# Six-legged walking robot with a pipe gripper

**Who needs it and why**
- Teams that train for work after nuclear accidents, where people cannot enter.
- They need a walking robot with six legs and a pipe gripper in its nose. It carries tools in, takes hold of a pipe and moves it.

**Volume**
- Two robots a year.

**Work**
- Carries 150 kg on its back and 15 kg in the gripper at the same time.
- Grips pipes of 125 to 150 mm outside diameter, lying across its path or standing upright, up to 200 mm from the pipe's middle.
- Pushes or draws a pipe 200 mm with its feet standing.
- Lines the gripper up with a pipe that lies askew, without shifting the load on its back.
- Steps over 80 mm obstacles on rough concrete, and senses when each foot has found the ground.

**Size and mass**
- Stands on a patch of 2.0 × 2.0 m with the gripper in its carrying place.
- No taller than 1.6 m.
- At most 400 kg unladen. The workshop's 500 kg crane must be able to hang it up for service.

**Power**
- 48 V battery on board, never above 60 V DC.
- One hour's work on a charge.

**Safety**
- If power fails, it keeps standing under its load and keeps hold of the pipe.
- It can be stopped from either side and from a distance.
- Someone caught by a leg or by the gripper can be freed with the drives' power off.

**Surroundings**
- Dry training halls with concrete dust.
- Radiation hardening and washing down are not asked of these machines.

**Open**
- Layout, materials, processes and suppliers are the designer's choice.

## Design

## What the feet have to carry

I take 285 kg for the robot, so with both loads it weighs 450 kg, or 4.41 kN. It walks on alternate sets of three feet. The middle feet stand 795 mm out, the corner feet about 600 mm out and 600 mm fore or aft.

- A middle foot takes 594 / (594 + 795) = 43%, or 1.9 kN.
- The pipe hangs 905 mm ahead of the middle and shifts the centre of mass by 15 × 905 / 450 = 30 mm. A front foot then takes 31%, or 1.36 kN, but stands 472 mm outboard of its hip.
- With the feet in their standing places, the body's middle lies 310 mm inside the nearest edge of the support triangle, so 30 mm does no harm.

## Legs: joints in a row or struts side by side

| Choice | For | Against |
|---|---|---|
| Geared hip and knee joints | Long reach | 1.36 kN × 0.472 m = 640 N·m at a hip; the lower drives ride on the upper ones |
| **Three electric struts to a leg** | Side struts take only push and pull; 18 equal drives | 18 universal joints; the main rod is bent |
| Motor in line with the strut | No belt | 190 mm more shut length: 880 mm, where a middle leg's main strut stands at about 895 mm |
| **Motor beside the strut** | Main strut shuts to 690 mm | Belt and case |

The main strut carries the ankle and foot. Two side struts start 268 mm from its hip and end on ball joints in the ankle. Their hips lie 232 mm further out, which gives a lever of about 220 mm. A front foot presses each side strut with 1.36 × 472 / (2 × 220) = 1.5 kN on average. It stands 63 mm beside the leg's plane, so one of them takes 1.8 kN. At a middle leg with its foot 80 mm ahead, one takes about 1.9 kN. There the pair pushes with 1.9 × 322 / 227 = 2.7 kN, 59 mm beside the main rod: 160 N·m, or 145 MPa on its 1,106 mm³.

A 400 W motor drives a 16 × 5 ball screw through a 1.75:1 belt: 1.27 N·m × 1.75 × 2π / 5 mm × 0.86 = 2.4 kN, with a peak of 7 kN. The screw is rated 13.5 kN. Taking 13 mm at the thread's root and 420 mm free length, it buckles at π² × 210,000 × 1,400 / 420² = 16 kN. A 2 N·m brake holds 2 × 1.75 × 2π / 5 mm = 4.4 kN.

## A foot that stands flat under a leaning strut

The main struts lean 21 to 29°, so the ankle's heel is cranked 25° and the foot stands nearly upright. A 10 kN load cell above the ball senses the ground. The ball sits only 42 mm above the floor on an 88 mm tread, so a force must lean atan(44 / 42) = 46° to tip the sole. It slides first.

## Bringing the gripper to a crooked pipe

Moving the body on its legs would also align the gripper, but would shift the 150 kg on its back. A single slide has too few directions. I use six sliders on the nose frame, each with a 300 mm rod to a platform. Together they travel 240 mm; moved apart, they tilt and shift the platform.

Swinging fingers would move the pipe's centre with its diameter. Opposed jaws on a right- and left-hand screw, with vee-shaped claws, keep it 132 mm ahead of the screw. They close to 114 mm. Open, the tips stand 176 mm apart.

| Axis | Needed | Available |
|---|---|---|
| Strut | 1.9 kN | 2.4 kN, peak 7 kN |
| Nose slider | Pitch 147 N × 337 mm = 50 N·m, of which the rods' slant takes 147 N × 98 mm / tan 35.4° = 20 N·m; 30 N·m / 150 mm = 200 N a rod. Twist 29 N·m / 184 mm = 160 N; weight 40 N; along the slider 400 × cos 35° = 330 N | 510 N, before the gripper's own weight |
| Roll, ±90° | 147 N × 0.2 m = 29 N·m | 40 N·m |
| Jaws, pipe upright | 147 N by friction on eight pads, each pressed with 700 / (4 cos 48°) = 260 N: friction of 0.07 | 700 N a jaw, on rubber |

## A frame from flat plates

A welded frame would need machining after welding to bring 18 hips into line. At two a year I cut plates by laser and screw them together. Two 12 mm decks carry nine hips each. Two 15 mm rings form the nose. Two bulkheads, 236 mm deep and 10 mm thick, join the decks and are also the walls of the drive box. If one carried all the weight at mid-span, 4.41 kN × 1,040 mm / 4 = 1.15 kN·m would give under 20 MPa, even at the fan's grille.

Four M16 eyes stand on the decks. Each is rated 500 kg at up to 45°. All four lie 616 mm from one point in plan, so equal sling legs of 1,500 mm stand asin(616 / 1,500) = 24° from upright.

## Pieces, materials and processes at two robots a year

No piece repays a mould or die. Shapes are kept to what a laser, lathe or mill makes in few set-ups.

| Pieces | Material | Process and what it asks |
|---|---|---|
| Rings, decks, bulkheads, platform, claws | 6061-T6 | Laser-cut plate; outlines and openings go straight through, and threads and countersinks are cut in jigs |
| Hip forks, yokes, ankles | 7075-T6 | Milled from block; open sides for the cutter |
| Belt cases, carriages, jaw frame | 6061-T6 | Milled; bores that must agree are cut in one set-up |
| Barrels | 6061-T6 | Honed tube, sawn and milled |
| Rods | 42CrMo4 tube | Drilled, ground, hard chromed |
| Nose caps, foot cans, sockets | 6061-T6 | Turned |
| Hip pins | 100Cr6 | Turned, ground |
| Cabinet, lid, covers | 5052-H32 | Laser-cut, the cabinet folded |
| Ball seats, keepers, guide keys | Phosphor bronze | Turned or milled |

Bought: motors, drives, ball screws, bearings, linear axes, roll actuator, load cells, cameras, battery and safety parts.

## Cables that follow 18 moving motors

The 26 servo drives stand in a row on the front bulkhead, which takes their heat. Each leg motor has a power and a feedback cable, which hang in a free loop from its end to a grommet in the deck. The platform's seven leads hang as one bundle, 700 mm long between two clips that move up to 586 mm apart.

## Building and servicing it

1. Screw the frame together, fit the eyes and both bulkheads, and hang it up. Screw the cabinet, with its units and battery, under the decks.
2. Build each strut on the bench and three struts into a leg in a jig; lift the leg under the deck and bolt its three forks from above.
3. Add the feet, nose axes, platform and gripper.
4. Fit the drives, their box and the cables.

A leg motor's four screws are reached from outside to tension its belt. To take the motor off, the strut is first unscrewed from its yoke, so that the belt case can be opened. The 21 kg battery slides out aft between two rails, which stop it after 110 mm; from there it is lifted out by its handles.

## Check against the brief

| Target | Verdict |
|---|---|
| 150 kg and 15 kg together | Met by calculation for the struts, 1.9 of 2.4 kN; the sliders are to be tested with the gripper's own weight. The decks' bending at the hips is still to be worked out, and a rack to hold the load clear of the cables isn't in the model yet |
| Pipes of 125 to 150 mm, lying or upright | Met: 120 to 160 mm, roll ±90° |
| Grip 200 mm off the pipe's middle | Met at the roll axis, 29 of 40 N·m; sliders to be tested |
| Push or draw 200 mm | Met: 240 mm |
| Align without shifting the load | Met in kind, with six directions; range to be tested |
| Step over 80 mm | Met, with little to spare: 90 mm at the middle legs, whose side struts stand at about 825 mm and reach their limit switches at 728 mm; more with the body raised first |
| Sense each foot's contact | Met: a load cell in every foot |
| 2.0 × 2.0 m | Met: about 1.75 m wide, 1.7 m long |
| 1.6 m high | Met: 1.38 m |
| 400 kg, 500 kg crane | Met at 285 kg; a tally of the pieces gives nearer 330 kg, so it must be weighed; at that mass the struts need 2.1 kN |
| 48 V, below 60 V | Met: 54.6 V full; the brake chopper starts at 57 V |
| One hour on a charge | To be tested; 2.4 kWh allows 2.4 kW on average |
| Holds without power | Met for the struts, whose brakes hold 4.4 kN against 1.9; the jaw screw locks itself, as its thread rises 4 / (π × 14) = 0.09 against the friction of 0.16 behind its 36% efficiency, and its motor has a brake; nose and roll brakes to be tested |
| Stops | Met at the sides, by a button on each; from a distance only as far as the lead of the hand-held stop reaches, until a transmitter is chosen for the radio stop's receiver; one that suits it must be bought, and its range tested in the hall, before anyone trains with the robot |
| Freeing a person | Met at the gripper: a held button and a selector on each side lift chosen brakes without drive power; the jaws are then wound open with a hexagon key. A raised leg's brakes lift the same way, but the force to push it aside by hand isn't shown: it must be worked out from the leg's weight and its three drives' drag, then measured. Missed at a standing leg if the robot has stopped on three feet, as it then tips: jacks under the frame must take its weight first. That slows the rescue, so it has to be tried before the robot is handed over |
| Dust | Struts closed by wiper, slot cover and sleeve; missed at the drive box, whose fan moves unfiltered air, at the nose's linear axes and the jaws' screw, which have no covers, and at the ball joints of feet, ankles and nose rods, which need boots. The fan must blow inward through a filter, with the drives' cooling tested behind it. The axes need covers that leave them enough travel, and the jaws' nuts need wipers, as the screw's ends must stay free for the hexagon key. None of this is in the model yet: it still lacks the inward-blowing fan with its filter, the covers, the wipers and the boots |

Trade-offs I accept, save the first, which stays open:

- The open upper jaw hides much of the platform camera's view. The stereo camera on the ring sees the approach, but only about a quarter of the pipe in the last 150 mm. Lining up on a crooked pipe must be tried with that view; if it fails, a camera has to look out between the claws.
- Nine struts at peak draw 250 A. The drives allow that for three seconds, then hold the supply to 200 A.
- The robot may be lifted only unladen, by all four eyes.
- A strut's sleeve has to be cut to come off.

design.py (build123d, millimetres) builds the pieces and their assembly, and ends with product, the parts list, where each made piece names the folder of its shop programs. Its other words: bodies: what moves as one, the first standing still; joins: how the copies of a body hold; joints: a tree, each at 0 in the pose drawn; stops: copies that meet at the end of a range; loops: pins that close a linkage; couples: gears, screws, belts and cables; cables: drawn only; order: each copy with the way it comes from, and how far; show: about six seconds of the product at work; carries: the load of its use; yearly: how many are made in a year; spec: the ratings, loads, sizes and flows of such a product; drives: what moves each axis; tools: tool points with their payload; balances: it walks, flies, swims or balances; tolerances: datums, sizes and fits that matter, by piece. Part 1 of 5:

FILE: design.py
"""Six-legged walking robot: three electric struts to a leg, and a six-rod manipulator with a pipe gripper in its nose."""

import math
from functools import cache

from build123d import *


# ---------------------------------------------------------------- stance
# Body frame: the origin lies amid the hips, x runs across, y aft, z up.
HIP_HEIGHT, BODY_PITCH = 1035, 3  # the nose dips toward the work
CORNER_HIP, CORNER_YAW, MIDDLE_HIP = (402, 172), 30, 473  # main hips; corner legs point 30 deg off straight ahead
HIP_SIDE, ANKLE_SIDE, LEG_SPREAD = 268, 68, 30  # from the main strut to the side hips and ankle balls, 30 deg to each side
FRONT_FOOT, MIDDLE_FOOT, REAR_FOOT = (583, -612), (795, 0), (605, 600)
MAIN_SHUT, SIDE_SHUT, STROKE = 690, 720, 400  # hip to ankle with the rod drawn in
HIP_SWING, HIP_LEAN, FOOT_TILT = (-35, 50), (-40, 40), 35  # from upright; swing counts outward

# ---------------------------------------------------------------- threads and screws
COARSE = {3: 0.5, 4: 0.7, 5: 0.8, 6: 1, 8: 1.25, 10: 1.5, 12: 1.75, 16: 2}
TAP_DRILL = {3: 2.5, 4: 3.3, 5: 4.2, 6: 5, 8: 6.8, 12: 10.2, 16: 14}
FINE = 1.5  # pitch of the large threads
CLEAR = {3: 3.4, 4: 4.5, 5: 5.5, 6: 6.6, 8: 9, 16: 17}
CAP_HEAD = {3: 5.5, 4: 7, 5: 8.5, 6: 10, 8: 13, 16: 24}  # ISO 4762
BUTTON_HEAD = {4: 7.6, 5: 9.5}  # ISO 7380
SUNK_HEAD = 2.24  # ISO 10642, times the thread
HEX_KEY = {3: 2.5, 4: 3, 5: 4, 6: 5, 8: 6, 16: 14}
PIN_CLIP, GUIDE_CLIP = 7, 12  # DIN 6799, by their grooves
CLIPS = {PIN_CLIP: (14, 0.9), GUIDE_CLIP: (23, 1.3)}  # outside and thickness
SPRING_PINS = {3: (0.6, 0.6, 0.4), 8: (1.5, 1.8, 0.96)}  # ISO 8752: wall, taper and slot
LEAD_IN, CLIP_PLAY = 0.5, 0.1
DOWEL_D, SMALL_DOWEL_D, DOWEL_TIGHT = 6, 4, 0.03  # ISO 8734, m6: pressed into a hole S7 in light alloy, and located by one H7
DOWEL_PLAY = 0.02  # where a piece slides over one, F7
# Every thread is set with medium threadlocker

# ---------------------------------------------------------------- hip: two forks and a cross on needle cups
EAR_GAP, EAR_T, EAR_R, EAR_ROOT = 38, 13, 17, 8.5
FORK_W = EAR_GAP + 2 * EAR_T
FORK = dict(rise=40, base=15, length=78, holes=(62, 40), pin=12, cup=18, washer=26)  # under the deck; needle cups BK1212
YOKE = dict(rise=37, base=9, length=82, holes=(70, 44), pin=18, cup=24, washer=30)  # on the strut; needle cups BK1812
PILOT_D, PILOT_H, PILOT_PLAY = 25, 3, 0.3  # locates a fork in deck or lid
CROSS_W, CROSS_EDGE, BOND_PLAY = 35.8, 3, 0.02  # its bores are F7, for retaining compound
PIN_L, PIN_PLAY, PIN_WAY = 60, 0.005, 12.2  # both pins are h6 and run from ear to ear, the thin one through the thick one
CUP_L, CUP_WALL, CUP_TIGHT = 12, 1, 0.03  # a drawn cup takes its size and its hold from a seat R6 in light alloy
THRUST_T = 1

# ---------------------------------------------------------------- strut: z runs up its axis from the hip, x toward the motor
LID_T, CASE_H, CASE_FLOOR = 4, 46, 12
LID_Z = -YOKE["rise"] - YOKE["base"] - LID_T  # the lid's underside
CASE_Z = LID_Z - CASE_H  # the case's underside
CASE_HALF = [(-42, 30), (-32, 42), (34, 42), (114, 36), (124, 26)]
ROOM_R, ROOM_W = 33, 58  # room round the large pulley, and for the belt's two runs
BELT_PITCH, BELT_TEETH, BELT_W, BELT_BACK, BELT_LAND = 5, 60, 15, 1.17, 0.57  # HTD 300-5M-15
BIG_TEETH, SMALL_TEETH, PULLEY_W, PULLEY_Z = 35, 20, 17, 14  # the teeth begin 14 above the case's underside
BIG_R, SMALL_R = (teeth * BELT_PITCH / math.tau for teeth in (BIG_TEETH, SMALL_TEETH))
BELT_RUNS = BELT_PITCH * (BELT_TEETH - (BIG_TEETH + SMALL_TEETH) / 2)
MOTOR_X = round((BELT_RUNS + math.sqrt(BELT_RUNS**2 - 8 * (BIG_R - SMALL_R) ** 2)) / 4, 2)
BELT_SLANT = math.asin((BIG_R - SMALL_R) / MOTOR_X)
MOTOR_W, MOTOR_L, MOTOR_FLANGE, MOTOR_PILOT, MOTOR_PCD = 60, 190, 7, 50, 70  # 400 W servo motor, 60 mm flange
BELT_SLACK, BELT_TAKE_UP, SLIDE_PLAY = 3, 1.5, 0.4  # the motor slides in slots: inward to take the belt, outward to tension it
SLIDE_L, SLIDE_X = BELT_SLACK + BELT_TAKE_UP, MOTOR_X + (BELT_TAKE_UP - BELT_SLACK) / 2
# The motor is drawn out with 240 N, which its shaft bears: each run then has 121 N, and stays taut under the 233 N pull of the peak force
NUT_PLATE_W, NUT_PLATE_T, NUT_PLATE_CORNER, NUT_PLATE_EYE = 62, 5, 8, 52  # slides with it inside the case, and takes its screws
MOTOR_PLUGS, MOTOR_PLUG_L = ((8, -12), (8, 12)), 22  # power and brake; resolver and switches
SHAFT_D, SHAFT_L, PULLEY_WAY = 14, 30, 40  # the small pulley passes through the case's floor
MOTOR_HOLES = [(i * MOTOR_PCD / 8**0.5, j * MOTOR_PCD / 8**0.5) for i in (-1, 1) for j in (-1, 1)]
LID_HOLES = [(118.5, -12), (118.5, 12)]
YOKE_HOLES = [(i * YOKE["holes"][1] / 2, j * YOKE["holes"][0] / 2) for i in (-1, 1) for j in (-1, 1)]
DRIVE_KEY, DRIVE_KEY_SEAT = (4, 16), 2.5  # DIN 6885
JOURNAL_D, BEARING_D, BEARING_L, BEARING_TOP, BEARING_LIP = 12, 32, 20, 6, 26  # two 7201 back to back
CLAMP_M, CLAMP_L, CLAMP_NOSE, CLAMP_PINS = 36, 9, 3, 29
CLAMP_BORE = 23
SPIGOT_L = BEARING_L - BEARING_TOP + CLAMP_L
SCREW_Z = CASE_Z + BEARING_TOP - BEARING_L  # the ball screw's shoulder
SCREW_D, SCREW_LEAD, SCREW_L, TIP_D, TIP_L, TIP_END = 16, 5, 475, 10, 10, 4
NUT_D, NUT_L, NUT_FLATS, NUT_SINK = 28, 50, 40, 15.5  # flanged ball nut DIN 69051; flange and screw heads lie sunk in the carrier
NUT_FLANGE_D, NUT_FLANGE_T, NUT_PCD, NUT_PLAY = 48, 10, 38, 0.04  # the jaws' bronze nuts have the same flange
BARREL_D, BORE_D, BARREL_L, SPIGOT_PLAY = 80, 70, 541, 0.1
BARREL_SCREWS, BARREL_SCREW_Z = (60, 180, 300), 10  # angles, distance from each end; three M6 bear 29 kN
BARREL_M, BARREL_THREAD, BARREL_SINK = 6, 13.5, 0.6
POCKET_W, POCKET_L, POCKET_CORNER, POCKET_STEP, POCKETS = 42, 60, 8, 68, 7  # they lighten the barrel under its sleeve
POCKET_DEPTH = 3.5  # blind, so that the bore's wall stays closed
SWITCH_W, SWITCH_H, SWITCH_L = 6, 3.5, 24  # limit switches lie in a groove
OVERTRAVEL = 8  # from a limit switch to its bumper; a strut stops from full speed in 6
BUMPER_D, BUMPER_BORE, BUMPER_T = 66, 50, 4
CARRIER_D, CARRIER_L, BAND_W, BAND_T, BAND_END = 68.8, 80, 10, 1.5, 5.5
CARRIER_Z = CASE_Z - SPIGOT_L - BUMPER_T  # its top, with the rod drawn in
KEY_W, KEY_L, KEY_H, KEY_SEAT, KEY_PLAY, KEY_SINK = 12, 72, 8, 29, 0.15, 4.5  # it crosses both bands' grooves, and keeps their splits at its slot
BAND_GAP = KEY_W + 2  # a band's ends lie beside the key, on the bore's unbroken wall
SLOT_COVER_W, SLOT_COVER_T, SLOT_COVER_SINK, SLOT_COVER_PLAY, BREATHER = 18, 1.5, 2.5, 0.4, 3  # a strip shuts the key's slot
MAGNET_D, MAGNET_T = 6, 3
ROD_D, ROD_BORE, ROD_L, ROD_PLAY = 25, 18, 495, 0.08
ROD_IN, ROD_SHOULDER = 21, 19  # the upper end stands on a shoulder in the carrier
SOCKET_L, ROD_PIN_D, ROD_PIN_Z = 30, 8, 14  # the lower end stands in a socket at full section, and is pinned
PEGS, PEG_D, PEG_TIP_D, PEG_TIP_L, PEG_PLAY = (0, 120, 240), 8, 6, 3.2, 0.03  # they hold and clock it; the lower wear band shuts them in
PEG_Z = BAND_END + BAND_W / 2  # above the carrier's lower end
ROD_END_Z = CARRIER_Z - CARRIER_L + ROD_IN - ROD_L  # the rod's lower end, drawn in
NOSE_FLANGE, NOSE_SPIGOT, BUSH_D, BUSH_L, WIPER_D, WIPER_T = 8, 30, 28, 15, 33, 4
WIPER_SQUEEZE = 0.25  # of its 1.5 mm lip
SHELL_TIGHT = 0.06  # wrapped bushes come this much over size, and take the size of their seat
SLEEVE_T, NOSE_LIP, NOSE_LIP_T = 3, 85, 4  # the sleeve is wrapped between the case and this lip
LEAD_WAY, LEAD_WAY_Z = 8, -250  # the switches' leads leave the sleeve here
SLEEVE_L = BARREL_L + NOSE_FLANGE - NOSE_LIP_T
SEAM_ANGLE, TAPE_W, TAPE_T = 45, 25, 0.4  # adhesive tape shuts the sleeve's seam, so that it has to be cut to come off

# ---------------------------------------------------------------- ankle and foot
CLEVIS_D, CLEVIS_TAIL, CLEVIS_SLOT, CLEVIS_THROAT, CLEVIS_EDGE = 40, 18, 24, 27, 3
CLEVIS_RISE = SIDE_SHUT + ROD_END_Z + SOCKET_L  # from the ball up to its top
ANKLE_RISE = MAIN_SHUT + ROD_END_Z + SOCKET_L
ANKLE_T, ANKLE_BACK, ANKLE_LUG, ANKLE_NOTCH, ANKLE_ROOT = 36, 24, 12, 17, 12
BIG_EYE = dict(bore=10, ball=18, flats=12, collar=12, wide=CLEVIS_SLOT, head=22, thick=7)  # spherical plain bearing GE10FW
EYE_TIGHT, EYE_SHOULDER = 0.02, 19.5  # its seat is N7, between a shoulder and a circlip
CIRCLIP = dict(groove=22.6, slot=1.1, thick=1, back=1.75, gap=4)  # snap ring SB 22; it has no lugs, which would meet the ball
ANKLE_PIN_L, ANKLE_PIN_HEAD = 45, (15, 3)
FOOT_CRANK, HEEL_Z, HEEL_D, HEEL_THREAD, HEEL_COLLAR = 25, -30, 44, 27, 17  # the can is fast to the ankle, and cranked by the legs' splay
FOOT_D, CAN_H, CAN_TOP, CAN_WALL, CAN_EDGE = 90, 94, 10, 3, 5
CAN_SEAM_Z, CAN_SEAM_W, CAN_SEAM_T = -48, 2, 1
CELL_D, CELL_H, CELL_RECESS = 80, 64, (26, 17)  # the load cell stands inside the can
CELL_PCD, CELL_SCREWS, CELL_THREAD = 68, (60, 180, 300), 12  # its screws' heads stand on the can's top, where a driver passes the ankle
HEEL_DOWEL_R, HEEL_DOWEL_WAYS, HEEL_DOWEL_L, HEEL_DOWEL_IN = 17, (75, 285), 40, 7  # two dowels clock heel, neck and can, one way only; the first goes on into the cell
NECK_DOWEL_L, HEEL_DOWEL_HOLE = 32, 4.2  # the second ends in the can's top; heel and can are drilled to clear both
CELL_PLUG_Y, CELL_PLUG_D, CELL_PLUG_WAY, CELL_SOCKET = 33, 10, 12, (8, 6)  # its socket, M8 x 1 to IEC 61076-2-104, stands out of the can beside the heel
FOOT_PLUG_RING, FOOT_PLUG = (10, 11), (9, 32)  # moulded on the coiled lead
BALL_D, NECK_D, COLLAR_D, COLLAR_T, COLLAR_FLATS = 36, 14, 30, 8, 27
STUD_M, STUD_L, STUD_TOP, STUD_RELIEF, NECK_ROOTS = 16, 22, 40, 4, (2, 4)
FOOT_DROP = HEEL_COLLAR + CAN_TOP + CELL_H + STUD_TOP  # from the ankle's heel to the ball
SEAT_D, SEAT_H, SEAT_HOLE, KEEPER_M, KEEPER_H, KEEPER_GRIP, BALL_PLAY = 44, 20, 14, 48, 10, 7.5, 0.06
FOOT_SOCKET_D, KEEPER_SCREW_Z, KEEPER_SCREWS = 84, 4.5, range(0, 360, 60)
SOLE_D, SOLE_T, SOLE_M, TREAD_D, TREAD_T = 92, 14, 24, 88, 4
FOOT_BALL_Z = 42  # so low that the sole slides before it tips: that would take a force 46 deg off upright

# ---------------------------------------------------------------- frame
DECK_Z, DECK_T = FORK["rise"] + FORK["base"], 12
DECK_TOP = DECK_Z + DECK_T
RING_Y, RING_T, RING_SPAN, NOSE_Z = -560, 15, 320, 30  # front face; ring to ring; the nose's axis above the hips
RING_OUT, RING_IN, RING_KEEL = (325, 392), (257, 332), 388  # from that axis to the long and to the short sides
RING_CORNER, RING_SWEEP, OPENING_CORNER = 45, 130, 30
WING_X, WING_H, WING_SCREWS = 548, 63, (435, 505)
RIB_T, RIB_X, RIB_HOLES = 15, (470, WING_X - 7.5), 32
BAR_L, BAR_W, BAR_T, BAR_R, BAR_SIDE = RING_SPAN - RING_T, 66, 20, 331, 53  # its inner face from the axis; off the side's middle
BAR_ENDS, BAR_END_R, BAR_HOLES, BAR_SINK = 40, 12, (30, 240), 5
SHORT_SIDES = (30, 150, 270)  # seen from the front
PLATE = (225, 50, 1.5)  # name plate
DECK_OUTSIDE = [(WING_X, RING_Y - 3), (692, -335), (748, -175), (748, 175), (685, 545)]
DECK_NOSE_X, DECK_INNER_X, DECK_NOTCH_X, DECK_CORNER = 345, 255, 402, 20
CABLE_HOLE = 56  # each has a grommet
CABLE_HOLES = {"front": (592, -205), "fore": (600, -110), "aft": (600, 110), "inner fore": (325, -55), "inner aft": (325, 55)}
EYE_PLACES = [(425, -360), (610, 170)]  # lifting eyes DIN 580, to hang it up for building, homing and service
# Lift it unladen by all four, on a four-leg sling with equal legs of 1500 or more: within 25 deg of upright they clear the nose and the drive box
HOOK_Y = (math.hypot(*EYE_PLACES[1]) ** 2 - math.hypot(*EYE_PLACES[0]) ** 2) / (2 * (EYE_PLACES[1][1] - EYE_PLACES[0][1]))  # the sling's legs meet above here
EYE_BOLT_D = 16  # thread, major diameter
EYE_BOLT_PITCH = COARSE[EYE_BOLT_D]  # thread pitch
EYE_BOLT_L = 27  # thread length below the collar
EYE_BOLT_COLLAR = 35  # collar diameter
EYE_BOLT_E = 12  # collar height
EYE_BOLT_OUTER = 63  # ring, outer diameter
EYE_BOLT_INNER = 35  # ring, inner diameter
EYE_BOLT_H = 62  # from the seat to the ring's top
EYE_NUT = (EYE_BOLT_D, 24, 14.8)  # ISO 4032; drawn up to 60 N m on bare seats while the ring is held toward the hook

# ---------------------------------------------------------------- drive box and cabinet
BOX_X, BOX_Y, BOX_H, BULKHEAD_T, PANEL_T = 560, (220, 500), 236, 10, 2
BULKHEAD_FEET, BOX_LID_X, BOX_SIDE_Z = (305, 520), (-480, 0, 480), (30, 206)
VENT_X, VENT_W, VENT_L, VENT_Z = (451, 492), 18, 72, 190
DRIVES, DRIVE_STEP, DRIVE, DRIVE_Z, DRIVE_HOLES = 26, 41, (38, 100, 110), 118, 94
SOCKET_WINDOW, SOCKET_Z, SOCKET_STEP, PLUG_L = (48, 22), 12, 22, 40
FAN_W, FAN_T, FAN_HOLES, FAN_Z = 120, 25, 105, 130
BUTTON_M, BUTTON_HOLE, STOP_TRAVEL = 22, 22.3, 5  # 22 mm panel devices
BUTTONS = [(40, 195), (40, 147), (-10, 114), (-10, 62), (70, 62)]  # aft of the panel's middle, above the deck
PANEL_DEVICES = (  # on the right panel; on the left one
    ("Stop button", "Stop button", "Release button", "Release selector", "Pendant socket"),
    ("Stop button", "Start button", "Release button", "Release selector", "Charging socket"),
)
SELECTOR, SELECTOR_KNOB, SELECTOR_WAYS = (36, 4, 45), (28, 14), 12  # chooses the brakes that the release button lifts: collar and body; knob; positions
CHARGE_SOCKET, CHARGE_CAP = (30, 10, 30), (35, 16, 9)  # collar and body; the cap and its thread's length
PENDANT, PENDANT_FRONT, PENDANT_AT = (76, 90, 70), 30, (-685, 215)  # the minder's stop lies on the right deck
SWITCH_AT, SWITCH_BODY, SWITCH_HOLE, SWITCH_FLANGE, SWITCH_HOLES = (130, 130), (48, 45), 50, (84, 56, 4), 68  # main switch in the rear bulkhead
CABINET_X, CABINET_Y, CABINET_Z, CABINET_T, CABINET_R, CABINET_LIP = 250, (-30, 495), -195, 3, 4, 36
CABINET_SCREWS, COVER_SCREWS, HANGER_X = (5, 165, 315, 460), (-18, 200), 273
DOOR_FOOT, DOOR_LAP, DOOR_SCREW_X = 55, 26, 200  # the battery slides out aft
GROMMET_D, GROMMET_AT = 50, (0, 90)
BATTERY, BATTERY_AT, BATTERY_HOLES, TERMINAL_H = (400, 250, 170), (0, 360), (340, 200), 8
TOE, TOE_Y, HANDLE, HANDLE_X = (15, 20, 10), 20, (140, 32, 16, 10), 160  # a toe stands out at each front corner, so the pack goes in one way round
RAIL_X, RAIL_ENDS, RAIL_T, RAIL_PLAY, RAIL_HOLES = (170, 236), (15, 5), 10, 0.5, [(226, 260), (226, 410)]
BATTERY_DRAW = 110  # the toes stop it while its middle is still on the floor; from there it is lifted out
UNITS = {  # width, length and height; place on the cabinet's floor or the rear bulkhead; its screws' pitch across
    "Computer": ((190, 125, 60), (-135, 55), 150),
    "Converter": ((150, 70, 40), (-155, 180), 120),
    "Inertial unit": ((44, 44, 24), (0, 15), 30),
    "Safety relay": ((45, 90, 100), (5, 170), 28),
    "Contactor": ((70, 55, 65), (90, 185), 54),
    "Main fuse": ((90, 36, 35), (190, 195), 70),
    "Branch fuses": ((60, 40, 30), (40, 75), 44),
    "Brake contactors": ((90, 58, 58), (175, 120), 70),
    "Drive fuses": ((240, 70, 45), (-200, 130), 200),
    "Braking resistor": ((150, 40, 22), (-440, 170), 130),
    "Charge diode": ((90, 60, 35), (400, 130), 70),
}
WALL_UNITS = ("Drive fuses", "Braking resistor", "Charge diode")  # on the bulkhead, in the fan's draught and away from the battery
BOARD, BOARD_AT, BOARD_HOLES, STANDOFF_D, STANDOFF_H = (120, 70, 1.6), (150, 35), (110, 60), 4.2, 12
BOARD_PLUGS = {"supply": (-36, -27), "release": (36, -27), "logic": (-39, 27), "sensors": (-13, 27), "drives": (13, 27), "brakes": (39, 27)}

# ---------------------------------------------------------------- nose: six linear axes and rods carry the platform
AXIS_W, AXIS_H, AXIS_TABLE, AXIS_L, AXIS_MOTOR = 60, 24, 33, 370, (44, 130)
AXIS_Y, AXIS_BLOCKS, SLIDER_L, AXIS_STROKE = -555, (20, 50), 60, 240
LUG, LUG_BASE, LUG_CHEEK, LUG_RISE, LUG_HOLES = (60, 44), 8, 22, 26, 30
SWIVEL_D = 10  # rod end M10: bore in the ball (H7)
SWIVEL_TH = 10  # thread
SWIVEL_B = 14  # ball width
SWIVEL_C = 10.5  # eye width
SWIVEL_HEAD = 26  # eye diameter
SWIVEL_BALL = 19.05  # ball diameter
SWIVEL_H = 43  # ball's centre to the end of the shank
SWIVEL_TL = 20  # thread length
SWIVEL_NECK = 15  # shank diameter
SWIVEL_AF = 17  # hexagon across flats
SWIVEL_HEX = 6.5  # hexagon length
SWIVEL_SPAN = 30  # over its two spacers
LUG_WALL = (LUG[0] - SWIVEL_SPAN) / 2
LINK, LINK_D = 300, 10  # from ball to ball
LINK_IN, LINK_THREAD, JAM_NUT = 15, 24, (10, 16, 5)
SPACER_D, SPACER_NECK, BALL_BOLT = 14, 10.5, 8  # necked spacers step the ball's bore down to this bolt, so that it tilts 23 deg
EYE_TILT, ROLL_RANGE = 22, 90  # the controller keeps the rods within this tilt, and stops all six sliders if one lags
PLATFORM_Y, PLATFORM_T, PLATFORM_AF, PLATFORM_CORNER, PLATFORM_R = -600, 12, 226, 12, 98
BLOCK, BLOCK_BALL, BLOCK_HOLES = (2 * BAR_SIDE - SWIVEL_SPAN, LUG_CHEEK, 30), 20, 30
ROLL_D, ROLL_L, ROLL_PILOT, ROLL_PCD, ROLL_OUT, ROLL_PROUD = 92, 110, 64, 79, 58, 2
CUT_PLAY = 0.6  # round what stands in a laser-cut hole
TOOL_PCD, TOOL_PILOT, TOOL_PILOT_H, TOOL_DOWEL_L = 40, 25, 5, 16  # tool flange ISO 9409-1-40-4-M6
SENSOR_D, SENSOR_T, SENSOR_PCD, SENSOR_SINK = 58, 22, 42, 10  # six-axis force sensor
SENSOR_DOWEL, SENSOR_DOWEL_L = (25, 22.5), 12  # radius and angle of the dowel that clocks the gripper on it
DRUM_D, DRUM_WALL, DRUM_L, DRUM_SPIGOT, DRUM_SCREW_Z, DRUM_SINK, DRUM_WINDOW = 140, 5, 103, 15, 8, 0.3, (70, 34)
DIAGONALS = (45, 135, 225, 315)
FLANGE_D, FLANGE_T, FLANGE_RECESS, FLANGE_EYE = 156, 8, 2, 20
FLANGE_SEAT = SENSOR_D + 0.1  # its recess on the sensor leaves the dowel room to find its hole
DISC_T, JAW_BLOCK, JAW_AXIS = 10, (124, 48, 60), 30  # the jaws' screw stands 30 before the disc
GEAR_D, GEAR_L, GEAR_SHAFT_D, GEAR_SHAFT_L = 58, 96, 10, 22  # flat gear motor, with the leg motors' 60 mm flange
BEVEL_M, BEVEL_TEETH, BEVEL_FACE, PRESSURE_ANGLE, BACKLASH = 1.5, (16, 32), 8, 20, 0.12  # a greased bevel pair leads from it to the screw
PINION_HUB, PINION_BACK, PINION_WAY, PINION_PIN_D, PINION_PIN_Z = 20, 34, 30, 3, 10.5  # its back from the screw's axis; its pin from the motor's flange
WHEEL_HUB, WHEEL_L, WHEEL_BACK, GEAR_ROOM = 28, 12, 16.5, 52  # its back from the motor's axis
JAW_BEARING, JAW_SHIM, LEAD_COLLAR = (17, 35, 10), (24, 0.5), 22  # a 7003 on each side of wheel and collar; the shims are chosen for backlash and preload
JAW_CAP, JAW_CAP_HOLES, JAW_CAP_PLAY, JAW_CAP_LIP, JAW_CAP_EYE = (64, 58, 6), (50, 44), 0.03, 30, 18  # a cap holds each, and bears one jaw's whole thrust
GUIDE_D, GUIDE_X, GUIDE_L = 16, 42, 318
JAW_KEY, JAW_KEY_SEAT = (5, 10), 3  # DIN 6885 key in the bevel wheel
LEAD_D, LEAD_PITCH, LEAD_L = 16, 4, 312  # Tr16 x 4
LEAD_KEY = 8  # a hexagon socket in each end opens the jaws by hand
GUIDE_BUSH_D, GUIDE_BUSH_L, GUIDE_BUSH_OVER = 22, 40, 0.04  # plain bushes ISO 4379, outside s6, bear the claws' 92 N m
CARRIAGE, JAW_TRAVEL = (120, 48, 30), 82
CLAW_SCREWS, CLAW_DOWELS, CLAW_DOWEL_L = [(-17, 7), (17, -7)], [(-17, -7), (17, 7)], 24  # the dowel holes are reamed through claw and carriage together
JAW_OPEN = JAW_BLOCK[1] / 2 + JAW_CAP[2] + JAW_TRAVEL + CARRIAGE[2] / 2  # a carriage's middle from the axis
CLAW_T, CLAW_OUT, CLAW_HEEL, CLAW_TIP = 12, ((127, -72), 110, 62), 38, 5  # its back: centre, radius, angle of the tip
VEE_AT, VEE_SLOPE, VEE_HALF, VEE_CROWN = (132, 43), 48, 74, 50  # flanks steeper than rubber grips centre a pipe of 120 to 160; the jaws close to 114
PAD_L, PAD_T = 50, 2
MAST_W, MAST_FOOT, MAST_TOP, MAST_HOLES, MAST_T = 30, 76, 171, 16, 4
DEPTH_CAMERA, CAMERA_Z, CAMERA_HOLES = (118, 24, 26), 138, 45
STEREO, STEREO_TILT = (90, 32, 18), 20  # it looks down over the open jaws; the lamp passes under it with the platform lifted 60
STEREO_BASE, STEREO_HOLES, STEREO_FLOOR = 60, 30, 4  # between its lenses; between and under its screws
CABLE_ARM, CABLE_ARM_AT, CABLE_ARM_HOLES, CABLE_ARM_END = (30, 10, 190), (69, -67), 16, 10  # holds the platform's leads straight until they are past the rods
P_CLIP_D, P_CLIP_W, P_CLIP_T, P_CLIP_BEND, P_CLIP_GAP = 18, 12, 1.4, 1, 0.2  # one on that arm and one on the cabinet's cover; the leads hang between them
P_CLIP_HOLE, P_CLIP_X, P_CLIP_END, COVER_CLIP_AT = 5.3, 17, 23, (170, -20)

# ================================================================ features
UP = (Align.CENTER, Align.CENTER, Align.MIN)
DOWN = (Align.CENTER, Align.CENTER, Align.MAX)
FLIP = Rot(180, 0, 0)


def polar(r, angle):
    return r * math.cos(math.radians(angle)), r * math.sin(math.radians(angle))


def facing(at, way):
    """A place whose z points the given way."""
    return Location(Plane(at, z_dir=way))


def radial(r, angle, z):
    """A place on a round face, its z pointing outward."""
    return facing((*polar(r, angle), z), (*polar(1, angle), 0))


def bore(d, depth):
    """A flat-bottomed hole into the face at the present locations."""
    Cylinder(d / 2, depth, align=DOWN, mode=Mode.SUBTRACT)


def tapped(m, depth):
    """A blind thread, drilled three pitches deeper."""
    bore(m, depth)
    bore(TAP_DRILL[m], depth + 3 * COARSE[m])


def sunk(m, depth, below=0):
    """A clearance hole for a countersunk screw."""
    bore(CLEAR[m], depth)
    r = SUNK_HEAD * m / 2 + below
    Cone(0, r, r, align=DOWN, mode=Mode.SUBTRACT)


def seat(d, depth):
    """A bore with a lead-in."""
    bore(d, depth)
    Cone(d / 2, d / 2 + LEAD_IN, LEAD_IN, align=DOWN, mode=Mode.SUBTRACT)


def half_section(points):
    """The outline of a turned piece, as (radius, z)."""
    with BuildSketch(Plane.XZ) as sketch:
        Polygon(*points, align=None)
    return sketch.sketch


def rim(d, z, way, size=LEAD_IN):
    """Two points that break the edge at diameter d and height z; way is +1 at a top end, -1 at a bottom end. They run upward."""
    return [(d / 2, z - way * size), (d / 2 - size, z)][::way]


def mouth(d, z, way, size=LEAD_IN):
    """The same at the mouth of a bore."""
    return [(d / 2, z - way * size), (d / 2 + size, z)][::way]


def ring(outside, inside, height):
    with BuildPart() as part:
        Cylinder(outside / 2, height, align=UP)
        Hole(inside / 2)
    return part.part


def clip_groove(groove, z):
    """The section of the room for a clip, from z upward."""
    outside, thick = CLIPS[groove]
    return half_section([(groove / 2, z), (outside / 2, z), (outside / 2, z + thick + CLIP_PLAY), (groove / 2, z + thick + CLIP_PLAY)])


def corner_near(sketch, *points):
    return [sketch.vertices().sort_by_distance((*p, 0))[0] for p in points]


def both_sides(half):
    """An outline and its mirror image about x = 0."""
    return [*half, *[(-x, y) for x, y in half[::-1]]]


# ================================================================ screws and other standard parts
@cache
def make_screw(standard, m, length):
    with BuildPart() as screw:
        Cylinder(m / 2, length, align=DOWN)
        top, key = 0, HEX_KEY[m]
        if standard == "ISO4762":
            Cylinder(CAP_HEAD[m] / 2, m, align=UP)
            top = m
        elif standard == "ISO7380":
            top, key = 0.55 * m, 0.8 * key
            Cone(BUTTON_HEAD[m] / 2, 0.5 * m, top, align=UP)
        elif standard == "ISO10642":
            Cone(m / 2, SUNK_HEAD * m / 2, (SUNK_HEAD - 1) * m / 2, align=DOWN)
            key = 0.8 * key
        else:
            key = m / 2
        with BuildSketch(Plane.XY.offset(top)):
            RegularPolygon(key / 2, 6, major_radius=False)
        extrude(amount=-0.4 * m, mode=Mode.SUBTRACT)
    return screw.part


@cache
def make_nut(m, flats, height):
    with BuildPart() as nut:
        with BuildSketch():
            RegularPolygon(flats / 2, 6, major_radius=False)
            Circle(m / 2, mode=Mode.SUBTRACT)
        extrude(amount=height)
    return nut.part


@cache
def make_pin(d, length, edge):
    with BuildPart() as pin:
        Cylinder(d / 2, length, align=UP)
        chamfer(pin.edges().filter_by(GeomType.CIRCLE), edge)
    return pin.part


def make_spring_pin(d, length):
    """As it sits in its hole; the slot faces -y."""
    wall, taper, slot = SPRING_PINS[d]
    with BuildPart() as pin:
        Cylinder(d / 2, length, align=DOWN)
        chamfer(pin.edges().filter_by(GeomType.CIRCLE), taper, wall / 2)
        bore(d - 2 * wall, length)
        with Locations((0, -d / 2, 0)):
            Box(slot, d, length, align=DOWN, mode=Mode.SUBTRACT)
    return pin.part


P_CLIP_AXIS, P_CLIP_LEGS = P_CLIP_D / 2 + P_CLIP_T, 2 * P_CLIP_T + P_CLIP_GAP


def make_p_clip():
    """It lies on z = 0; the bundle runs along y."""
    r, bend, upper = (P_CLIP_D + P_CLIP_T) / 2, P_CLIP_BEND + P_CLIP_T / 2, P_CLIP_LEGS - P_CLIP_T / 2
    fall = math.degrees(math.asin((P_CLIP_AXIS - upper - bend) / (r + bend)))
    knee = polar(r + bend, fall)[0]
    with BuildPart() as clip:
        with BuildLine(Plane.XZ) as path:
            Line((P_CLIP_END, P_CLIP_T / 2), (0, P_CLIP_T / 2))
            CenterArc((0, P_CLIP_AXIS), r, -90, -270 - fall)
            CenterArc((knee, upper + bend), bend, 180 - fall, 90 + fall)
            Line((knee, upper), (P_CLIP_END, upper))
        with BuildSketch(Plane((P_CLIP_END, 0, P_CLIP_T / 2), (0, 1, 0), (-1, 0, 0))):
            Rectangle(P_CLIP_W, P_CLIP_T)
        sweep(path=path.line)
        with Locations((P_CLIP_X, 0, P_CLIP_LEGS)):
            bore(P_CLIP_HOLE, P_CLIP_LEGS)
    return clip.part


def make_clip(groove):
    """Open toward +x."""
    outside, thick = CLIPS[groove]
    with BuildPart() as clip:
        with BuildSketch():
            Circle(outside / 2)
            Circle(groove / 2, mode=Mode.SUBTRACT)
            Rectangle(outside, 0.93 * groove, align=(Align.MIN, Align.CENTER), mode=Mode.SUBTRACT)
        extrude(amount=thick)
    return clip.part


def make_circlip():
    """Sprung into its groove; the gap faces -y."""
    clip, r = CIRCLIP, CIRCLIP["groove"] / 2
    with BuildPart() as circlip:
        with BuildSketch():
            Circle(r)
            Circle(r - clip["back"], mode=Mode.SUBTRACT)
            Rectangle(clip["gap"], r, align=(Align.CENTER, Align.MAX), mode=Mode.SUBTRACT)
        extrude(amount=clip["thick"])
    return circlip.part


def make_lifting_eye():
    wire = (EYE_BOLT_OUTER - EYE_BOLT_INNER) / 2
    middle = EYE_BOLT_H - EYE_BOLT_OUTER / 2
    with BuildPart() as bolt:
        Cylinder(EYE_BOLT_D / 2, EYE_BOLT_L, align=(Align.CENTER, Align.CENTER, Align.MAX))
        chamfer(bolt.faces().sort_by(Axis.Z)[0].edges(), EYE_BOLT_PITCH * 0.6)
        # the collar rises as a cone into the ring
        Cylinder(EYE_BOLT_COLLAR / 2, 0.45 * EYE_BOLT_E, align=(Align.CENTER, Align.CENTER, Align.MIN))
        with Locations((0, 0, 0.45 * EYE_BOLT_E)):
            Cone(0.49 * EYE_BOLT_COLLAR, 0.28 * wire, 0.55 * EYE_BOLT_E, align=(Align.CENTER, Align.CENTER, Align.MIN))
        with Locations(Location((0, 0, middle), (90, 0, 0))):
            Torus(EYE_BOLT_OUTER / 2 - wire / 2, wire / 2)
    return bolt.part


def make_swivel_body():
    with BuildPart() as body:
        with Locations(Location((0, 0, 0), (90, 0, 0))):
            Cylinder(SWIVEL_HEAD / 2, SWIVEL_C)
        fillet(body.edges().filter_by(GeomType.CIRCLE), SWIVEL_C * 0.15)
        with Locations((0, 0, -SWIVEL_H)):
            Cylinder(SWIVEL_NECK / 2, SWIVEL_H - SWIVEL_BALL / 4 - SWIVEL_HEAD / 4, align=(Align.CENTER, Align.CENTER, Align.MIN))
        with BuildSketch(Plane.XY.offset(-SWIVEL_H)):
            RegularPolygon(SWIVEL_AF / 2, 6, major_radius=False)
        extrude(amount=SWIVEL_HEX)
        with Locations((0, 0, -SWIVEL_H)):
            Cylinder(SWIVEL_TH / 2, SWIVEL_TL, align=(Align.CENTER, Align.CENTER, Align.MIN), mode=Mode.SUBTRACT)  # tapped
        with Locations(Location((0, SWIVEL_C / 2, 0), (90, 0, 0)), Location((0, -SWIVEL_C / 2, 0), (90, 0, 0))):
            Cylinder(SWIVEL_BALL * 0.35 + SWIVEL_HEAD * 0.15, SWIVEL_C * 0.1, mode=Mode.SUBTRACT)  # the race lies a little below the eye's faces
        Sphere(SWIVEL_BALL / 2 + 0.03, mode=Mode.SUBTRACT)
    return body.part


def make_swivel_ball():
    with BuildPart() as ball:
        Sphere(SWIVEL_BALL / 2)
        Box(SWIVEL_BALL, SWIVEL_B, SWIVEL_BALL, mode=Mode.INTERSECT)
        with Locations(Location((0, 0, 0), (90, 0, 0))):
            Cylinder(SWIVEL_D / 2, SWIVEL_B, mode=Mode.SUBTRACT)
    return ball.part


def make_ankle_ring():
    with BuildPart() as outer:
        Cylinder(BIG_EYE["head"] / 2, BIG_EYE["thick"], rotation=(90, 0, 0))
        Sphere(BIG_EYE["ball"] / 2 + 0.03, rotation=(90, 0, 0), mode=Mode.SUBTRACT)
    return outer.part


def make_ankle_ball():
    """Spacers beside it let it tilt far between flat cheeks; they are drawn as part of it"""
    eye = BIG_EYE
    with BuildPart() as ball:
        Sphere(eye["ball"] / 2, rotation=(90, 0, 0))
        Box(eye["head"], eye["flats"], eye["head"], mode=Mode.INTERSECT)
        Cylinder(eye["collar"] / 2, eye["wide"] - 0.1, rotation=(90, 0, 0))
        Cylinder(eye["bore"] / 2, 2 * eye["wide"], rotation=(90, 0, 0), mode=Mode.SUBTRACT)
    return ball.part


# ================================================================ hip
def fork(size, hole):
    """The pin's axis is y; the base lies above it."""
    rise, top, half = size["rise"], size["rise"] + size["base"], size["length"] / 2
    with BuildPart() as part:
        with BuildSketch(Plane.XZ) as side:
            Polygon(*both_sides([(EAR_R, 0), (EAR_R, rise), (half, rise), (half, top)]), align=None)
            fillet(corner_near(side, (EAR_R, rise), (-EAR_R, rise)), EAR_ROOT)
            Circle(EAR_R)
        extrude(amount=FORK_W / 2, both=True)
        with Locations((0, 0, rise)):
            Box(2 * half, EAR_GAP, 2 * rise, align=DOWN, mode=Mode.SUBTRACT)
        with Locations(facing((0, FORK_W / 2, 0), (0, 1, 0)), facing((0, -FORK_W / 2, 0), (0, -1, 0))):
            seat(size["cup"] - CUP_TIGHT, FORK_W / 2)
        with Locations((0, 0, top)):
            Cylinder((PILOT_D - PILOT_PLAY) / 2, PILOT_H, align=UP)
            with GridLocations(*size["holes"], 2, 2):
                bore(hole, size["base"])
    return part.part


def make_hip_fork():
    return fork(FORK, 8)


def make_yoke():
    return fork(YOKE, CLEAR[6])


def make_cross():
    with BuildPart() as cross:
        Box(CROSS_W, CROSS_W, CROSS_W)
        chamfer(cross.edges().filter_by(Axis.Y), CROSS_EDGE)
        for size, angle in ((YOKE, 0), (FORK, 90)):
            for end, depth in ((angle, CROSS_W), (angle + 180, LEAD_IN)):
                with Locations(radial(CROSS_W / 2, end, 0)):
                    seat(size["pin"] + BOND_PLAY, depth)
    return cross.part


def make_cross_pin():
    with BuildPart() as pin:
        add(make_pin(YOKE["pin"] - PIN_PLAY, PIN_L, 1))
        with Locations(radial(YOKE["pin"] / 2, 90, PIN_L / 2)):
            bore(PIN_WAY, YOKE["pin"])
    return pin.part


def make_hip_pin():
    return make_pin(FORK["pin"] - PIN_PLAY, PIN_L, 1)


def make_needle_cup(size):
    """Cup and needles as one; the closed end is the top."""
    with BuildPart() as cup:
        Cylinder(size["cup"] / 2, CUP_L, align=UP)
        Cylinder(size["pin"] / 2 + 0.02, CUP_L - CUP_WALL, align=UP, mode=Mode.SUBTRACT)
    return cup.part


def make_thrust_washer(size):
    return ring(size["washer"], size["pin"] + 0.2, THRUST_T)


# ================================================================ strut
CASE_OUTLINE = [*[(x, -y) for x, y in CASE_HALF], *CASE_HALF[::-1]]


def make_case_lid():
    with BuildPart() as lid:
        with BuildSketch():
            Polygon(*CASE_OUTLINE, align=None)
            Circle(PILOT_D / 2, mode=Mode.SUBTRACT)
            with Locations(*YOKE_HOLES):
                Circle(CLEAR[6] / 2, mode=Mode.SUBTRACT)
            with Locations(*LID_HOLES):
                Circle(CLEAR[4] / 2, mode=Mode.SUBTRACT)
        extrude(amount=LID_T)
    return lid.part


def motor_seat():
    with BuildSketch() as outline:
        with Locations((SLIDE_X, 0)):
            SlotCenterToCenter(SLIDE_L, MOTOR_PILOT + SLIDE_PLAY)
    return outline.sketch


def motor_slots():
    with BuildSketch() as outline:
        with Locations(*[(SLIDE_X + x, y) for x, y in MOTOR_HOLES]):
            SlotCenterToCenter(SLIDE_L, CLEAR[5])
    return outline.sketch


def nut_plate_room():
    with BuildSketch() as outline:
        with Locations((SLIDE_X, 0)):
            RectangleRounded(NUT_PLATE_W + SLIDE_L + SLIDE_PLAY, NUT_PLATE_W + SLIDE_PLAY, NUT_PLATE_CORNER)
    return outline.sketch


def make_nut_plate():
    with BuildPart() as plate:
        with BuildSketch():
            RectangleRounded(NUT_PLATE_W, NUT_PLATE_W, NUT_PLATE_CORNER)
            Circle(NUT_PLATE_EYE / 2, mode=Mode.SUBTRACT)
            with Locations(*MOTOR_HOLES):
                Circle(5 / 2, mode=Mode.SUBTRACT)
        extrude(amount=NUT_PLATE_T)
    return plate.part


def make_belt_case():
    """Its underside lies on z = 0; the spigot below it carries the barrel and holds the screw's bearings."""
    with BuildPart() as case:
        with BuildSketch():
            Polygon(*CASE_OUTLINE, align=None)
        extrude(amount=CASE_H)
        Cylinder((BORE_D - SPIGOT_PLAY) / 2, SPIGOT_L, align=DOWN)
        chamfer(case.edges().sort_by(Axis.Z)[0], LEAD_IN)
        with BuildSketch(Plane.XY.offset(CASE_FLOOR)):  # room for the belt
            Rectangle(MOTOR_X, ROOM_W, align=(Align.MIN, Align.CENTER))
            Circle(ROOM_R)
        extrude(amount=CASE_H, mode=Mode.SUBTRACT)
        extrude(Pos(0, 0, CASE_FLOOR - NUT_PLATE_T) * nut_plate_room(), CASE_H, mode=Mode.SUBTRACT)
        with Locations(Pos(0, 0, -SPIGOT_L) * FLIP):
            bore(CLAMP_M, CLAMP_L - 0.5)
            bore(CLAMP_M - FINE, CLAMP_L + 2)
            bore(BEARING_D, CLAMP_L + BEARING_L)
            bore(BEARING_LIP, SPIGOT_L + CASE_FLOOR)
        extrude(motor_seat(), PILOT_H + 0.5, mode=Mode.SUBTRACT)
        chamfer(case.faces().filter_by(Plane.XY).sort_by_distance((CASE_HALF[-1][0], 0, 0))[0].inner_wires().sort_by_distance((SLIDE_X, 0, 0))[0].edges(), LEAD_IN)
        extrude(motor_slots(), CASE_FLOOR, mode=Mode.SUBTRACT)
        with Locations(Pos(MOTOR_X, 0, 0) * FLIP):
            bore(PULLEY_WAY, CASE_FLOOR)
        with Locations(*[(x, y, CASE_H) for x, y in YOKE_HOLES]):
            tapped(6, 14)
        with Locations(*[(x, y, CASE_H) for x, y in LID_HOLES]):
            tapped(4, 10)
        with Locations(*[radial(BORE_D / 2, angle, -BARREL_SCREW_Z) for angle in BARREL_SCREWS]):
            tapped(BARREL_M, BARREL_THREAD)
    return case.part


def make_motor():
    """Flange on z = 0; stator, brake and resolver follow downward, and the two sockets point down from its end."""
    with BuildPart() as motor:
        with BuildSketch():
            RectangleRounded(MOTOR_W, MOTOR_W, 3)
        extrude(amount=-(MOTOR_L - 28))
        with Locations((0, 0, -MOTOR_FLANGE)):
            with GridLocations(MOTOR_W, MOTOR_W, 2, 2):  # ways for the screws and their key
                Box(21, 21, MOTOR_L, align=DOWN, mode=Mode.SUBTRACT)
        for z in (-22, -112):  # seams of the end shields
            with BuildSketch(Plane.XY.offset(z)):
                Rectangle(MOTOR_W + 2, MOTOR_W + 2)
                Rectangle(MOTOR_W - 2, MOTOR_W - 2, mode=Mode.SUBTRACT)
            extrude(amount=-2, mode=Mode.SUBTRACT)
        with Locations((0, 0, 28 - MOTOR_L)):
            Cylinder(27, 28, align=DOWN)
        with Locations(*[(x, y, -MOTOR_L) for x, y in MOTOR_PLUGS]):
            Cylinder(9, MOTOR_PLUG_L, align=DOWN)
        Cylinder(MOTOR_PILOT / 2 - 0.02, PILOT_H, align=UP)
        with PolarLocations(MOTOR_PCD / 2, 4, 45):
            bore(CLEAR[5], MOTOR_FLANGE)
        with Locations((0, 0, PILOT_H)):
            bore(SHAFT_D + 0.06, 30)
    return motor.part


def make_motor_shaft():
    with BuildPart() as shaft:
        with Locations((0, 0, SHAFT_L)):
            Cylinder(SHAFT_D / 2 - 0.005, SHAFT_L + 26.9, align=DOWN)
        with Locations((SHAFT_D / 2 - 0.5, 0, SHAFT_L - 2)):  # its key, 5 x 5
            Box(5, 4.98, 22, align=DOWN)
    return shaft.part


def pulley_teeth(count, radius):
    with BuildSketch() as teeth:
        Circle(radius - BELT_LAND - 0.05)
        with PolarLocations(radius - BELT_LAND, count):
            Polygon((-2.1, -1), (0.1, -1.7), (0.1, 1.7), (-2.1, 1), align=None, mode=Mode.SUBTRACT)
    return teeth.sketch


def make_screw_pulley():
    """Its teeth stand on z = 0; the hub below bears on the inner rings."""
    with BuildPart() as pulley:
        extrude(pulley_teeth(BIG_TEETH, BIG_R), PULLEY_W)
        Cylinder(9, PULLEY_Z - BEARING_TOP, align=DOWN)
        Hole(JOURNAL_D / 2 + 0.01)
        with Locations((JOURNAL_D / 2 - 0.2, 0, 0)):
            Box(4, 4.02, 3 * PULLEY_W, mode=Mode.SUBTRACT)
    return pulley.part


def make_motor_pulley():
    with BuildPart() as pulley:
        extrude(pulley_teeth(SMALL_TEETH, SMALL_R), PULLEY_W)
        with Locations((0, 0, -1.5), (0, 0, PULLEY_W)):
            Cylinder(18, 1.5, align=UP)
        Cylinder(13, PULLEY_Z - PILOT_H - 1, align=DOWN)
        Hole(SHAFT_D / 2 + 0.005)
        with Locations((SHAFT_D / 2 - 0.2, 0, 0)):
            Box(5, 5.02, 3 * PULLEY_W, mode=Mode.SUBTRACT)
        with Locations(radial(13, 90, -5.5)):
            bore(4, 8)
    return pulley.part

def on_belt(s, h):
    """The point s along the belt from the top of the large pulley, h outside its pitch line."""
    a, run = BELT_SLANT, MOTOR_X * math.cos(BELT_SLANT)
    wrap = SMALL_R * (math.pi - 2 * a)
    if s < run:
        return (BIG_R + h) * math.sin(a) + s * math.cos(a), (BIG_R + h) * math.cos(a) - s * math.sin(a)
    if s < run + wrap:
        t = math.pi / 2 - a - (s - run) / SMALL_R
        return MOTOR_X + (SMALL_R + h) * math.cos(t), (SMALL_R + h) * math.sin(t)
    if s < 2 * run + wrap:
        x, y = on_belt(2 * run + wrap - s - 1e-9, h)
        return x, -y
    t = a - math.pi / 2 - (s - 2 * run - wrap) / BIG_R
    return (BIG_R + h) * math.cos(t), (BIG_R + h) * math.sin(t)


def make_belt():
    tooth = [(-1.4, 0), (-0.8, 1.8), (0.8, 1.8), (1.4, 0)]
    (x0, y0), (x1, y1) = (polar(r + BELT_BACK, 90 - math.degrees(BELT_SLANT)) for r in (BIG_R, SMALL_R))
    with BuildPart() as belt:
        with BuildSketch():
            Polygon((x0, -y0), (MOTOR_X + x1, -y1), (MOTOR_X + x1, y1), (x0, y0), align=None)
            Circle(BIG_R + BELT_BACK)
            with Locations((MOTOR_X, 0)):
                Circle(SMALL_R + BELT_BACK)
            inside = [on_belt((k + 0.5) * BELT_PITCH + s, -BELT_LAND - h) for k in range(BELT_TEETH) for s, h in tooth]
            Polygon(*inside[::-1], align=None, mode=Mode.SUBTRACT)
        extrude(amount=BELT_W)
    return belt.part


def ball_rows(play):
    """Where the two rings of the bearing pair meet."""
    row = [(9.2, 1.5), (12, 3.5), (12, 6.5), (9.2, 8.5)]
    return [(9.2 + play, 0), *[(r + play, z + start) for start in (0, BEARING_L / 2) for r, z in row], (9.2 + play, BEARING_L)]


def make_inner_rings():
    with BuildPart() as rings:
        revolve(half_section([(JOURNAL_D / 2, 0), *ball_rows(0), (JOURNAL_D / 2, BEARING_L)]), Axis.Z)
    return rings.part


def make_outer_rings():
    with BuildPart() as rings:
        revolve(half_section([(BEARING_D / 2, 0), (BEARING_D / 2, BEARING_L), *ball_rows(0.04)[::-1]]), Axis.Z)
    return rings.part


CLAMP_OUTSIDE = [*rim(CLAMP_M, 0, -1, 1), *rim(CLAMP_M, CLAMP_L - CLAMP_NOSE, 1, 1), (BEARING_D / 2 - 0.25, CLAMP_L - CLAMP_NOSE), (BEARING_D / 2 - 0.25, CLAMP_L)]


def make_bearing_clamp():
    with BuildPart() as clamp:
        revolve(half_section([(CLAMP_BORE / 2, 0), *CLAMP_OUTSIDE, (CLAMP_BORE / 2, CLAMP_L)]), Axis.Z)
        with Locations(FLIP):
            with PolarLocations(CLAMP_PINS / 2, 2):  # for a pin spanner
                bore(2.5, 3)
    return clamp.part


JOURNAL_L = BEARING_L - BEARING_TOP + PULLEY_Z + PULLEY_W
DRIVE_KEY_Z = JOURNAL_L - 11
TIP_CLIP_Z = -SCREW_L - TIP_L - CLIPS[PIN_CLIP][1] - CLIP_PLAY


def key_outline(size, x, z):
    """A round-ended parallel key, or its keyway, along z."""
    with BuildSketch(Plane.YZ.offset(x)) as outline:
        with Locations((0, z)):
            SlotOverall(size[1], size[0], rotation=90)
    return outline.sketch


def make_ball_screw():
    """Its shoulder lies on z = 0: journal, keyway and lock nut's thread above, ball thread and tip below."""
    with BuildPart() as screw:
        Cylinder(SCREW_D / 2, SCREW_L, align=DOWN)
        Cylinder(JOURNAL_D / 2, JOURNAL_L + 9, align=UP)
        Cylinder(TIP_D / 2, SCREW_L + TIP_L + TIP_END, align=DOWN)
        revolve(clip_groove(PIN_CLIP, TIP_CLIP_Z), Axis.Z, mode=Mode.SUBTRACT)
        extrude(key_outline(DRIVE_KEY, JOURNAL_D / 2 - DRIVE_KEY_SEAT, DRIVE_KEY_Z), DRIVE_KEY[0], mode=Mode.SUBTRACT)
    return screw.part


def make_key(size):
    with BuildPart() as key:
        extrude(key_outline(size, 0, 0), size[0])
    return key.part


NUT_HOLES = [polar(NUT_PCD / 2, angle) for angle in DIAGONALS]


def flanged_nut(length, screw):
    """The flange stands on z = 0, and the body reaches down."""
    with BuildPart() as nut:
        Cylinder((NUT_D - NUT_PLAY) / 2, length - NUT_FLANGE_T, align=DOWN)
        Cylinder(NUT_FLANGE_D / 2, NUT_FLANGE_T, align=UP)
        Hole(screw / 2 + 0.05)
        with Locations(*[(x, y, NUT_FLANGE_T) for x, y in NUT_HOLES]):
            bore(CLEAR[5], NUT_FLANGE_T)
    return nut.part


def make_ball_nut():
    with BuildPart() as nut:
        add(flanged_nut(NUT_L, SCREW_D))
        Box(NUT_FLANGE_D + 2, NUT_FLATS, 2 * NUT_L, mode=Mode.INTERSECT)
    return nut.part


def make_tip_bush():
    with BuildPart() as bush:
        Cylinder(ROD_BORE / 2 - 0.15, TIP_L, align=UP)
        chamfer(bush.edges().filter_by(GeomType.CIRCLE), LEAD_IN)
        Hole(TIP_D / 2 + 0.05)
    return bush.part


BAND_SEAT = BORE_D - 2 * BAND_T - 0.2
BAND_Z = (-CARRIER_L + BAND_END, -BAND_END - BAND_W)
CARRIER_OUTSIDE = [*rim(CARRIER_D, -CARRIER_L, -1, 1), *rim(CARRIER_D, 0, 1, 1)]
NUT_FLOOR = NUT_FLANGE_T - NUT_SINK - NUT_L - 0.5
ROD_SEAT = [*mouth(ROD_D, -CARRIER_L, -1), (ROD_D / 2, ROD_IN - CARRIER_L), (ROD_SHOULDER / 2, ROD_IN - CARRIER_L)]
NUT_SEAT = [(ROD_SHOULDER / 2, NUT_FLOOR), (NUT_D / 2, NUT_FLOOR), *mouth(NUT_D, -NUT_SINK, 1), ((NUT_FLANGE_D + 1) / 2, -NUT_SINK), *mouth(NUT_FLANGE_D + 1, 0, 1)]


def make_carrier():
    """The ball nut is screwed in from above, and the rod is pegged in from below."""
    with BuildPart() as carrier:
        revolve(half_section([*CARRIER_OUTSIDE, *NUT_SEAT[::-1], *ROD_SEAT[::-1]]), Axis.Z)
        for z in BAND_Z:
            with BuildSketch(Plane.XY.offset(z)):
                Circle(BORE_D / 2)
                Circle(BAND_SEAT / 2, mode=Mode.SUBTRACT)
            extrude(amount=BAND_W, mode=Mode.SUBTRACT)
        with BuildSketch(Plane.YZ.offset(-KEY_SEAT)):
            with Locations((0, -CARRIER_L / 2)):
                SlotOverall(KEY_L, KEY_W, rotation=90)
        extrude(amount=-KEY_H, mode=Mode.SUBTRACT)
        with Locations(radial(KEY_SEAT, 180, -CARRIER_L / 2)):
            tapped(4, 10)
        with Locations(radial(CARRIER_D / 2, 0, -CARRIER_L / 2)):
            bore(MAGNET_D + 0.1, MAGNET_T + 0.5)
        with Locations(*[(x, y, -NUT_SINK) for x, y in NUT_HOLES]):
            tapped(5, 12)
        with Locations(*[radial(BAND_SEAT / 2, angle, PEG_Z - CARRIER_L) for angle in PEGS]):
            bore(PEG_D, BAND_SEAT / 2 - ROD_BORE / 2)
    return carrier.part


PEG_L = (BAND_SEAT - ROD_D) / 2 - 0.4
PEG_OUTSIDE = [*rim(PEG_TIP_D - PEG_PLAY, -PEG_TIP_L, -1), ((PEG_TIP_D - PEG_PLAY) / 2, 0), *rim(PEG_D - PEG_PLAY, 0, -1, 0.3), *rim(PEG_D - PEG_PLAY, PEG_L, 1)]


def make_rod_peg():
    """Its shoulder, on z = 0, lies on the rod; the thread takes a puller."""
    with BuildPart() as peg:
        revolve(half_section([(0, -PEG_TIP_L), *PEG_OUTSIDE, (0, PEG_L)]), Axis.Z)
        with Locations((0, 0, PEG_L)):
            tapped(4, 6)
    return peg.part


def make_wear_band():
    """Its split faces -x."""
    with BuildPart() as band:
        with BuildSketch():
            Circle(BAND_SEAT / 2 + BAND_T)
            Circle(BAND_SEAT / 2, mode=Mode.SUBTRACT)
            Rectangle(BORE_D, BAND_GAP, align=(Align.MAX, Align.CENTER), mode=Mode.SUBTRACT)
        extrude(amount=BAND_W - 0.2)
    return band.part


def make_guide_key():
    with BuildPart() as key:
        with BuildSketch():
            SlotOverall(KEY_L - KEY_PLAY, KEY_W - KEY_PLAY)
        extrude(amount=KEY_H)
        with Locations((0, 0, KEY_H)):
            CounterBoreHole(CLEAR[4] / 2, 4, KEY_SINK)
    return key.part


ROD_PEG_Z = ROD_L - ROD_IN + PEG_Z


def make_rod():
    """All its holes come from one jig, so the pin below is clocked to the pegs above. Its clearance leaves room for the chrome."""
    with BuildPart() as rod:
        revolve(half_section([(ROD_BORE / 2, 0), *rim(ROD_D - ROD_PLAY, 0, -1, 1), *rim(ROD_D - ROD_PLAY, ROD_L, 1), (ROD_BORE / 2, ROD_L)]), Axis.Z)
        with Locations(radial(ROD_D / 2, 90, ROD_PIN_Z)):
            bore(ROD_PIN_D, ROD_D)
        with Locations(*[radial(ROD_D / 2, angle, ROD_PEG_Z) for angle in PEGS]):
            bore(PEG_TIP_D, ROD_D / 2)
    return rod.part


KEY_Z = CARRIER_Z - CARRIER_L / 2 - CASE_Z  # the key from the barrel's top, with the rod drawn in
KEY_SLOT = (STROKE + KEY_L + 6, KEY_Z - STROKE / 2)  # length and middle
SLOT_COVER_L = KEY_SLOT[0] + SLOT_COVER_W - KEY_W
POCKET_Z = [-BARREL_L / 2 + POCKET_STEP * (k - (POCKETS - 1) / 2) for k in range(POCKETS)]
SWITCH_Z = (KEY_Z - OVERTRAVEL, KEY_Z - STROKE + OVERTRAVEL)
GROOVE_ENDS = (SWITCH_Z[0] + SWITCH_L, SWITCH_Z[1] - SWITCH_L)
BARREL_HOLES = [(angle, z) for z in (-BARREL_SCREW_Z, BARREL_SCREW_Z - BARREL_L) for angle in BARREL_SCREWS]


def make_barrel():
    with BuildPart() as barrel:
        Cylinder(BARREL_D / 2, BARREL_L, rotation=(0, 0, 90), align=DOWN)
        Hole(BORE_D / 2)
        for i in (-1, 1):
            with BuildSketch(Plane.XZ.offset(i * BARREL_D / 2)):
                with Locations(*[(0, z) for z in POCKET_Z]):
                    RectangleRounded(POCKET_W, POCKET_L, POCKET_CORNER)
            extrude(amount=-i * POCKET_DEPTH, mode=Mode.SUBTRACT)
        for size, depth in (((KEY_SLOT[0], KEY_W), BARREL_D / 2), ((SLOT_COVER_L, SLOT_COVER_W), SLOT_COVER_SINK)):  # the key's slot, and its cover's seat
            with BuildSketch(Plane.YZ.offset(-BARREL_D / 2)):
                with Locations((0, KEY_SLOT[1])):
                    SlotOverall(*size, rotation=90)
            extrude(amount=depth, mode=Mode.SUBTRACT)
        with BuildSketch(Plane.YZ.offset(BARREL_D / 2 - SWITCH_H)):  # for the limit switches and their leads
            with Locations((0, sum(GROOVE_ENDS) / 2)):
                SlotCenterToCenter(GROOVE_ENDS[0] - GROOVE_ENDS[1], SWITCH_W, rotation=90)
        extrude(amount=SWITCH_H, mode=Mode.SUBTRACT)
        with Locations(*[radial(BARREL_D / 2, angle, z) for angle, z in BARREL_HOLES]):
            sunk(BARREL_M, 6, BARREL_SINK)
    return barrel.part


def make_slot_cover():
    """The strut breathes through its hole and the sleeve."""
    with BuildPart() as cover:
        with BuildSketch():
            SlotOverall(SLOT_COVER_L - SLOT_COVER_PLAY, SLOT_COVER_W - SLOT_COVER_PLAY)
            Circle(BREATHER / 2, mode=Mode.SUBTRACT)
        extrude(amount=SLOT_COVER_T)
    return cover.part


def make_limit_switch():
    with BuildPart() as switch:
        Box(SWITCH_H - 0.3, SWITCH_W - 0.1, SWITCH_L, align=(Align.MIN, Align.CENTER, Align.CENTER))
    return switch.part
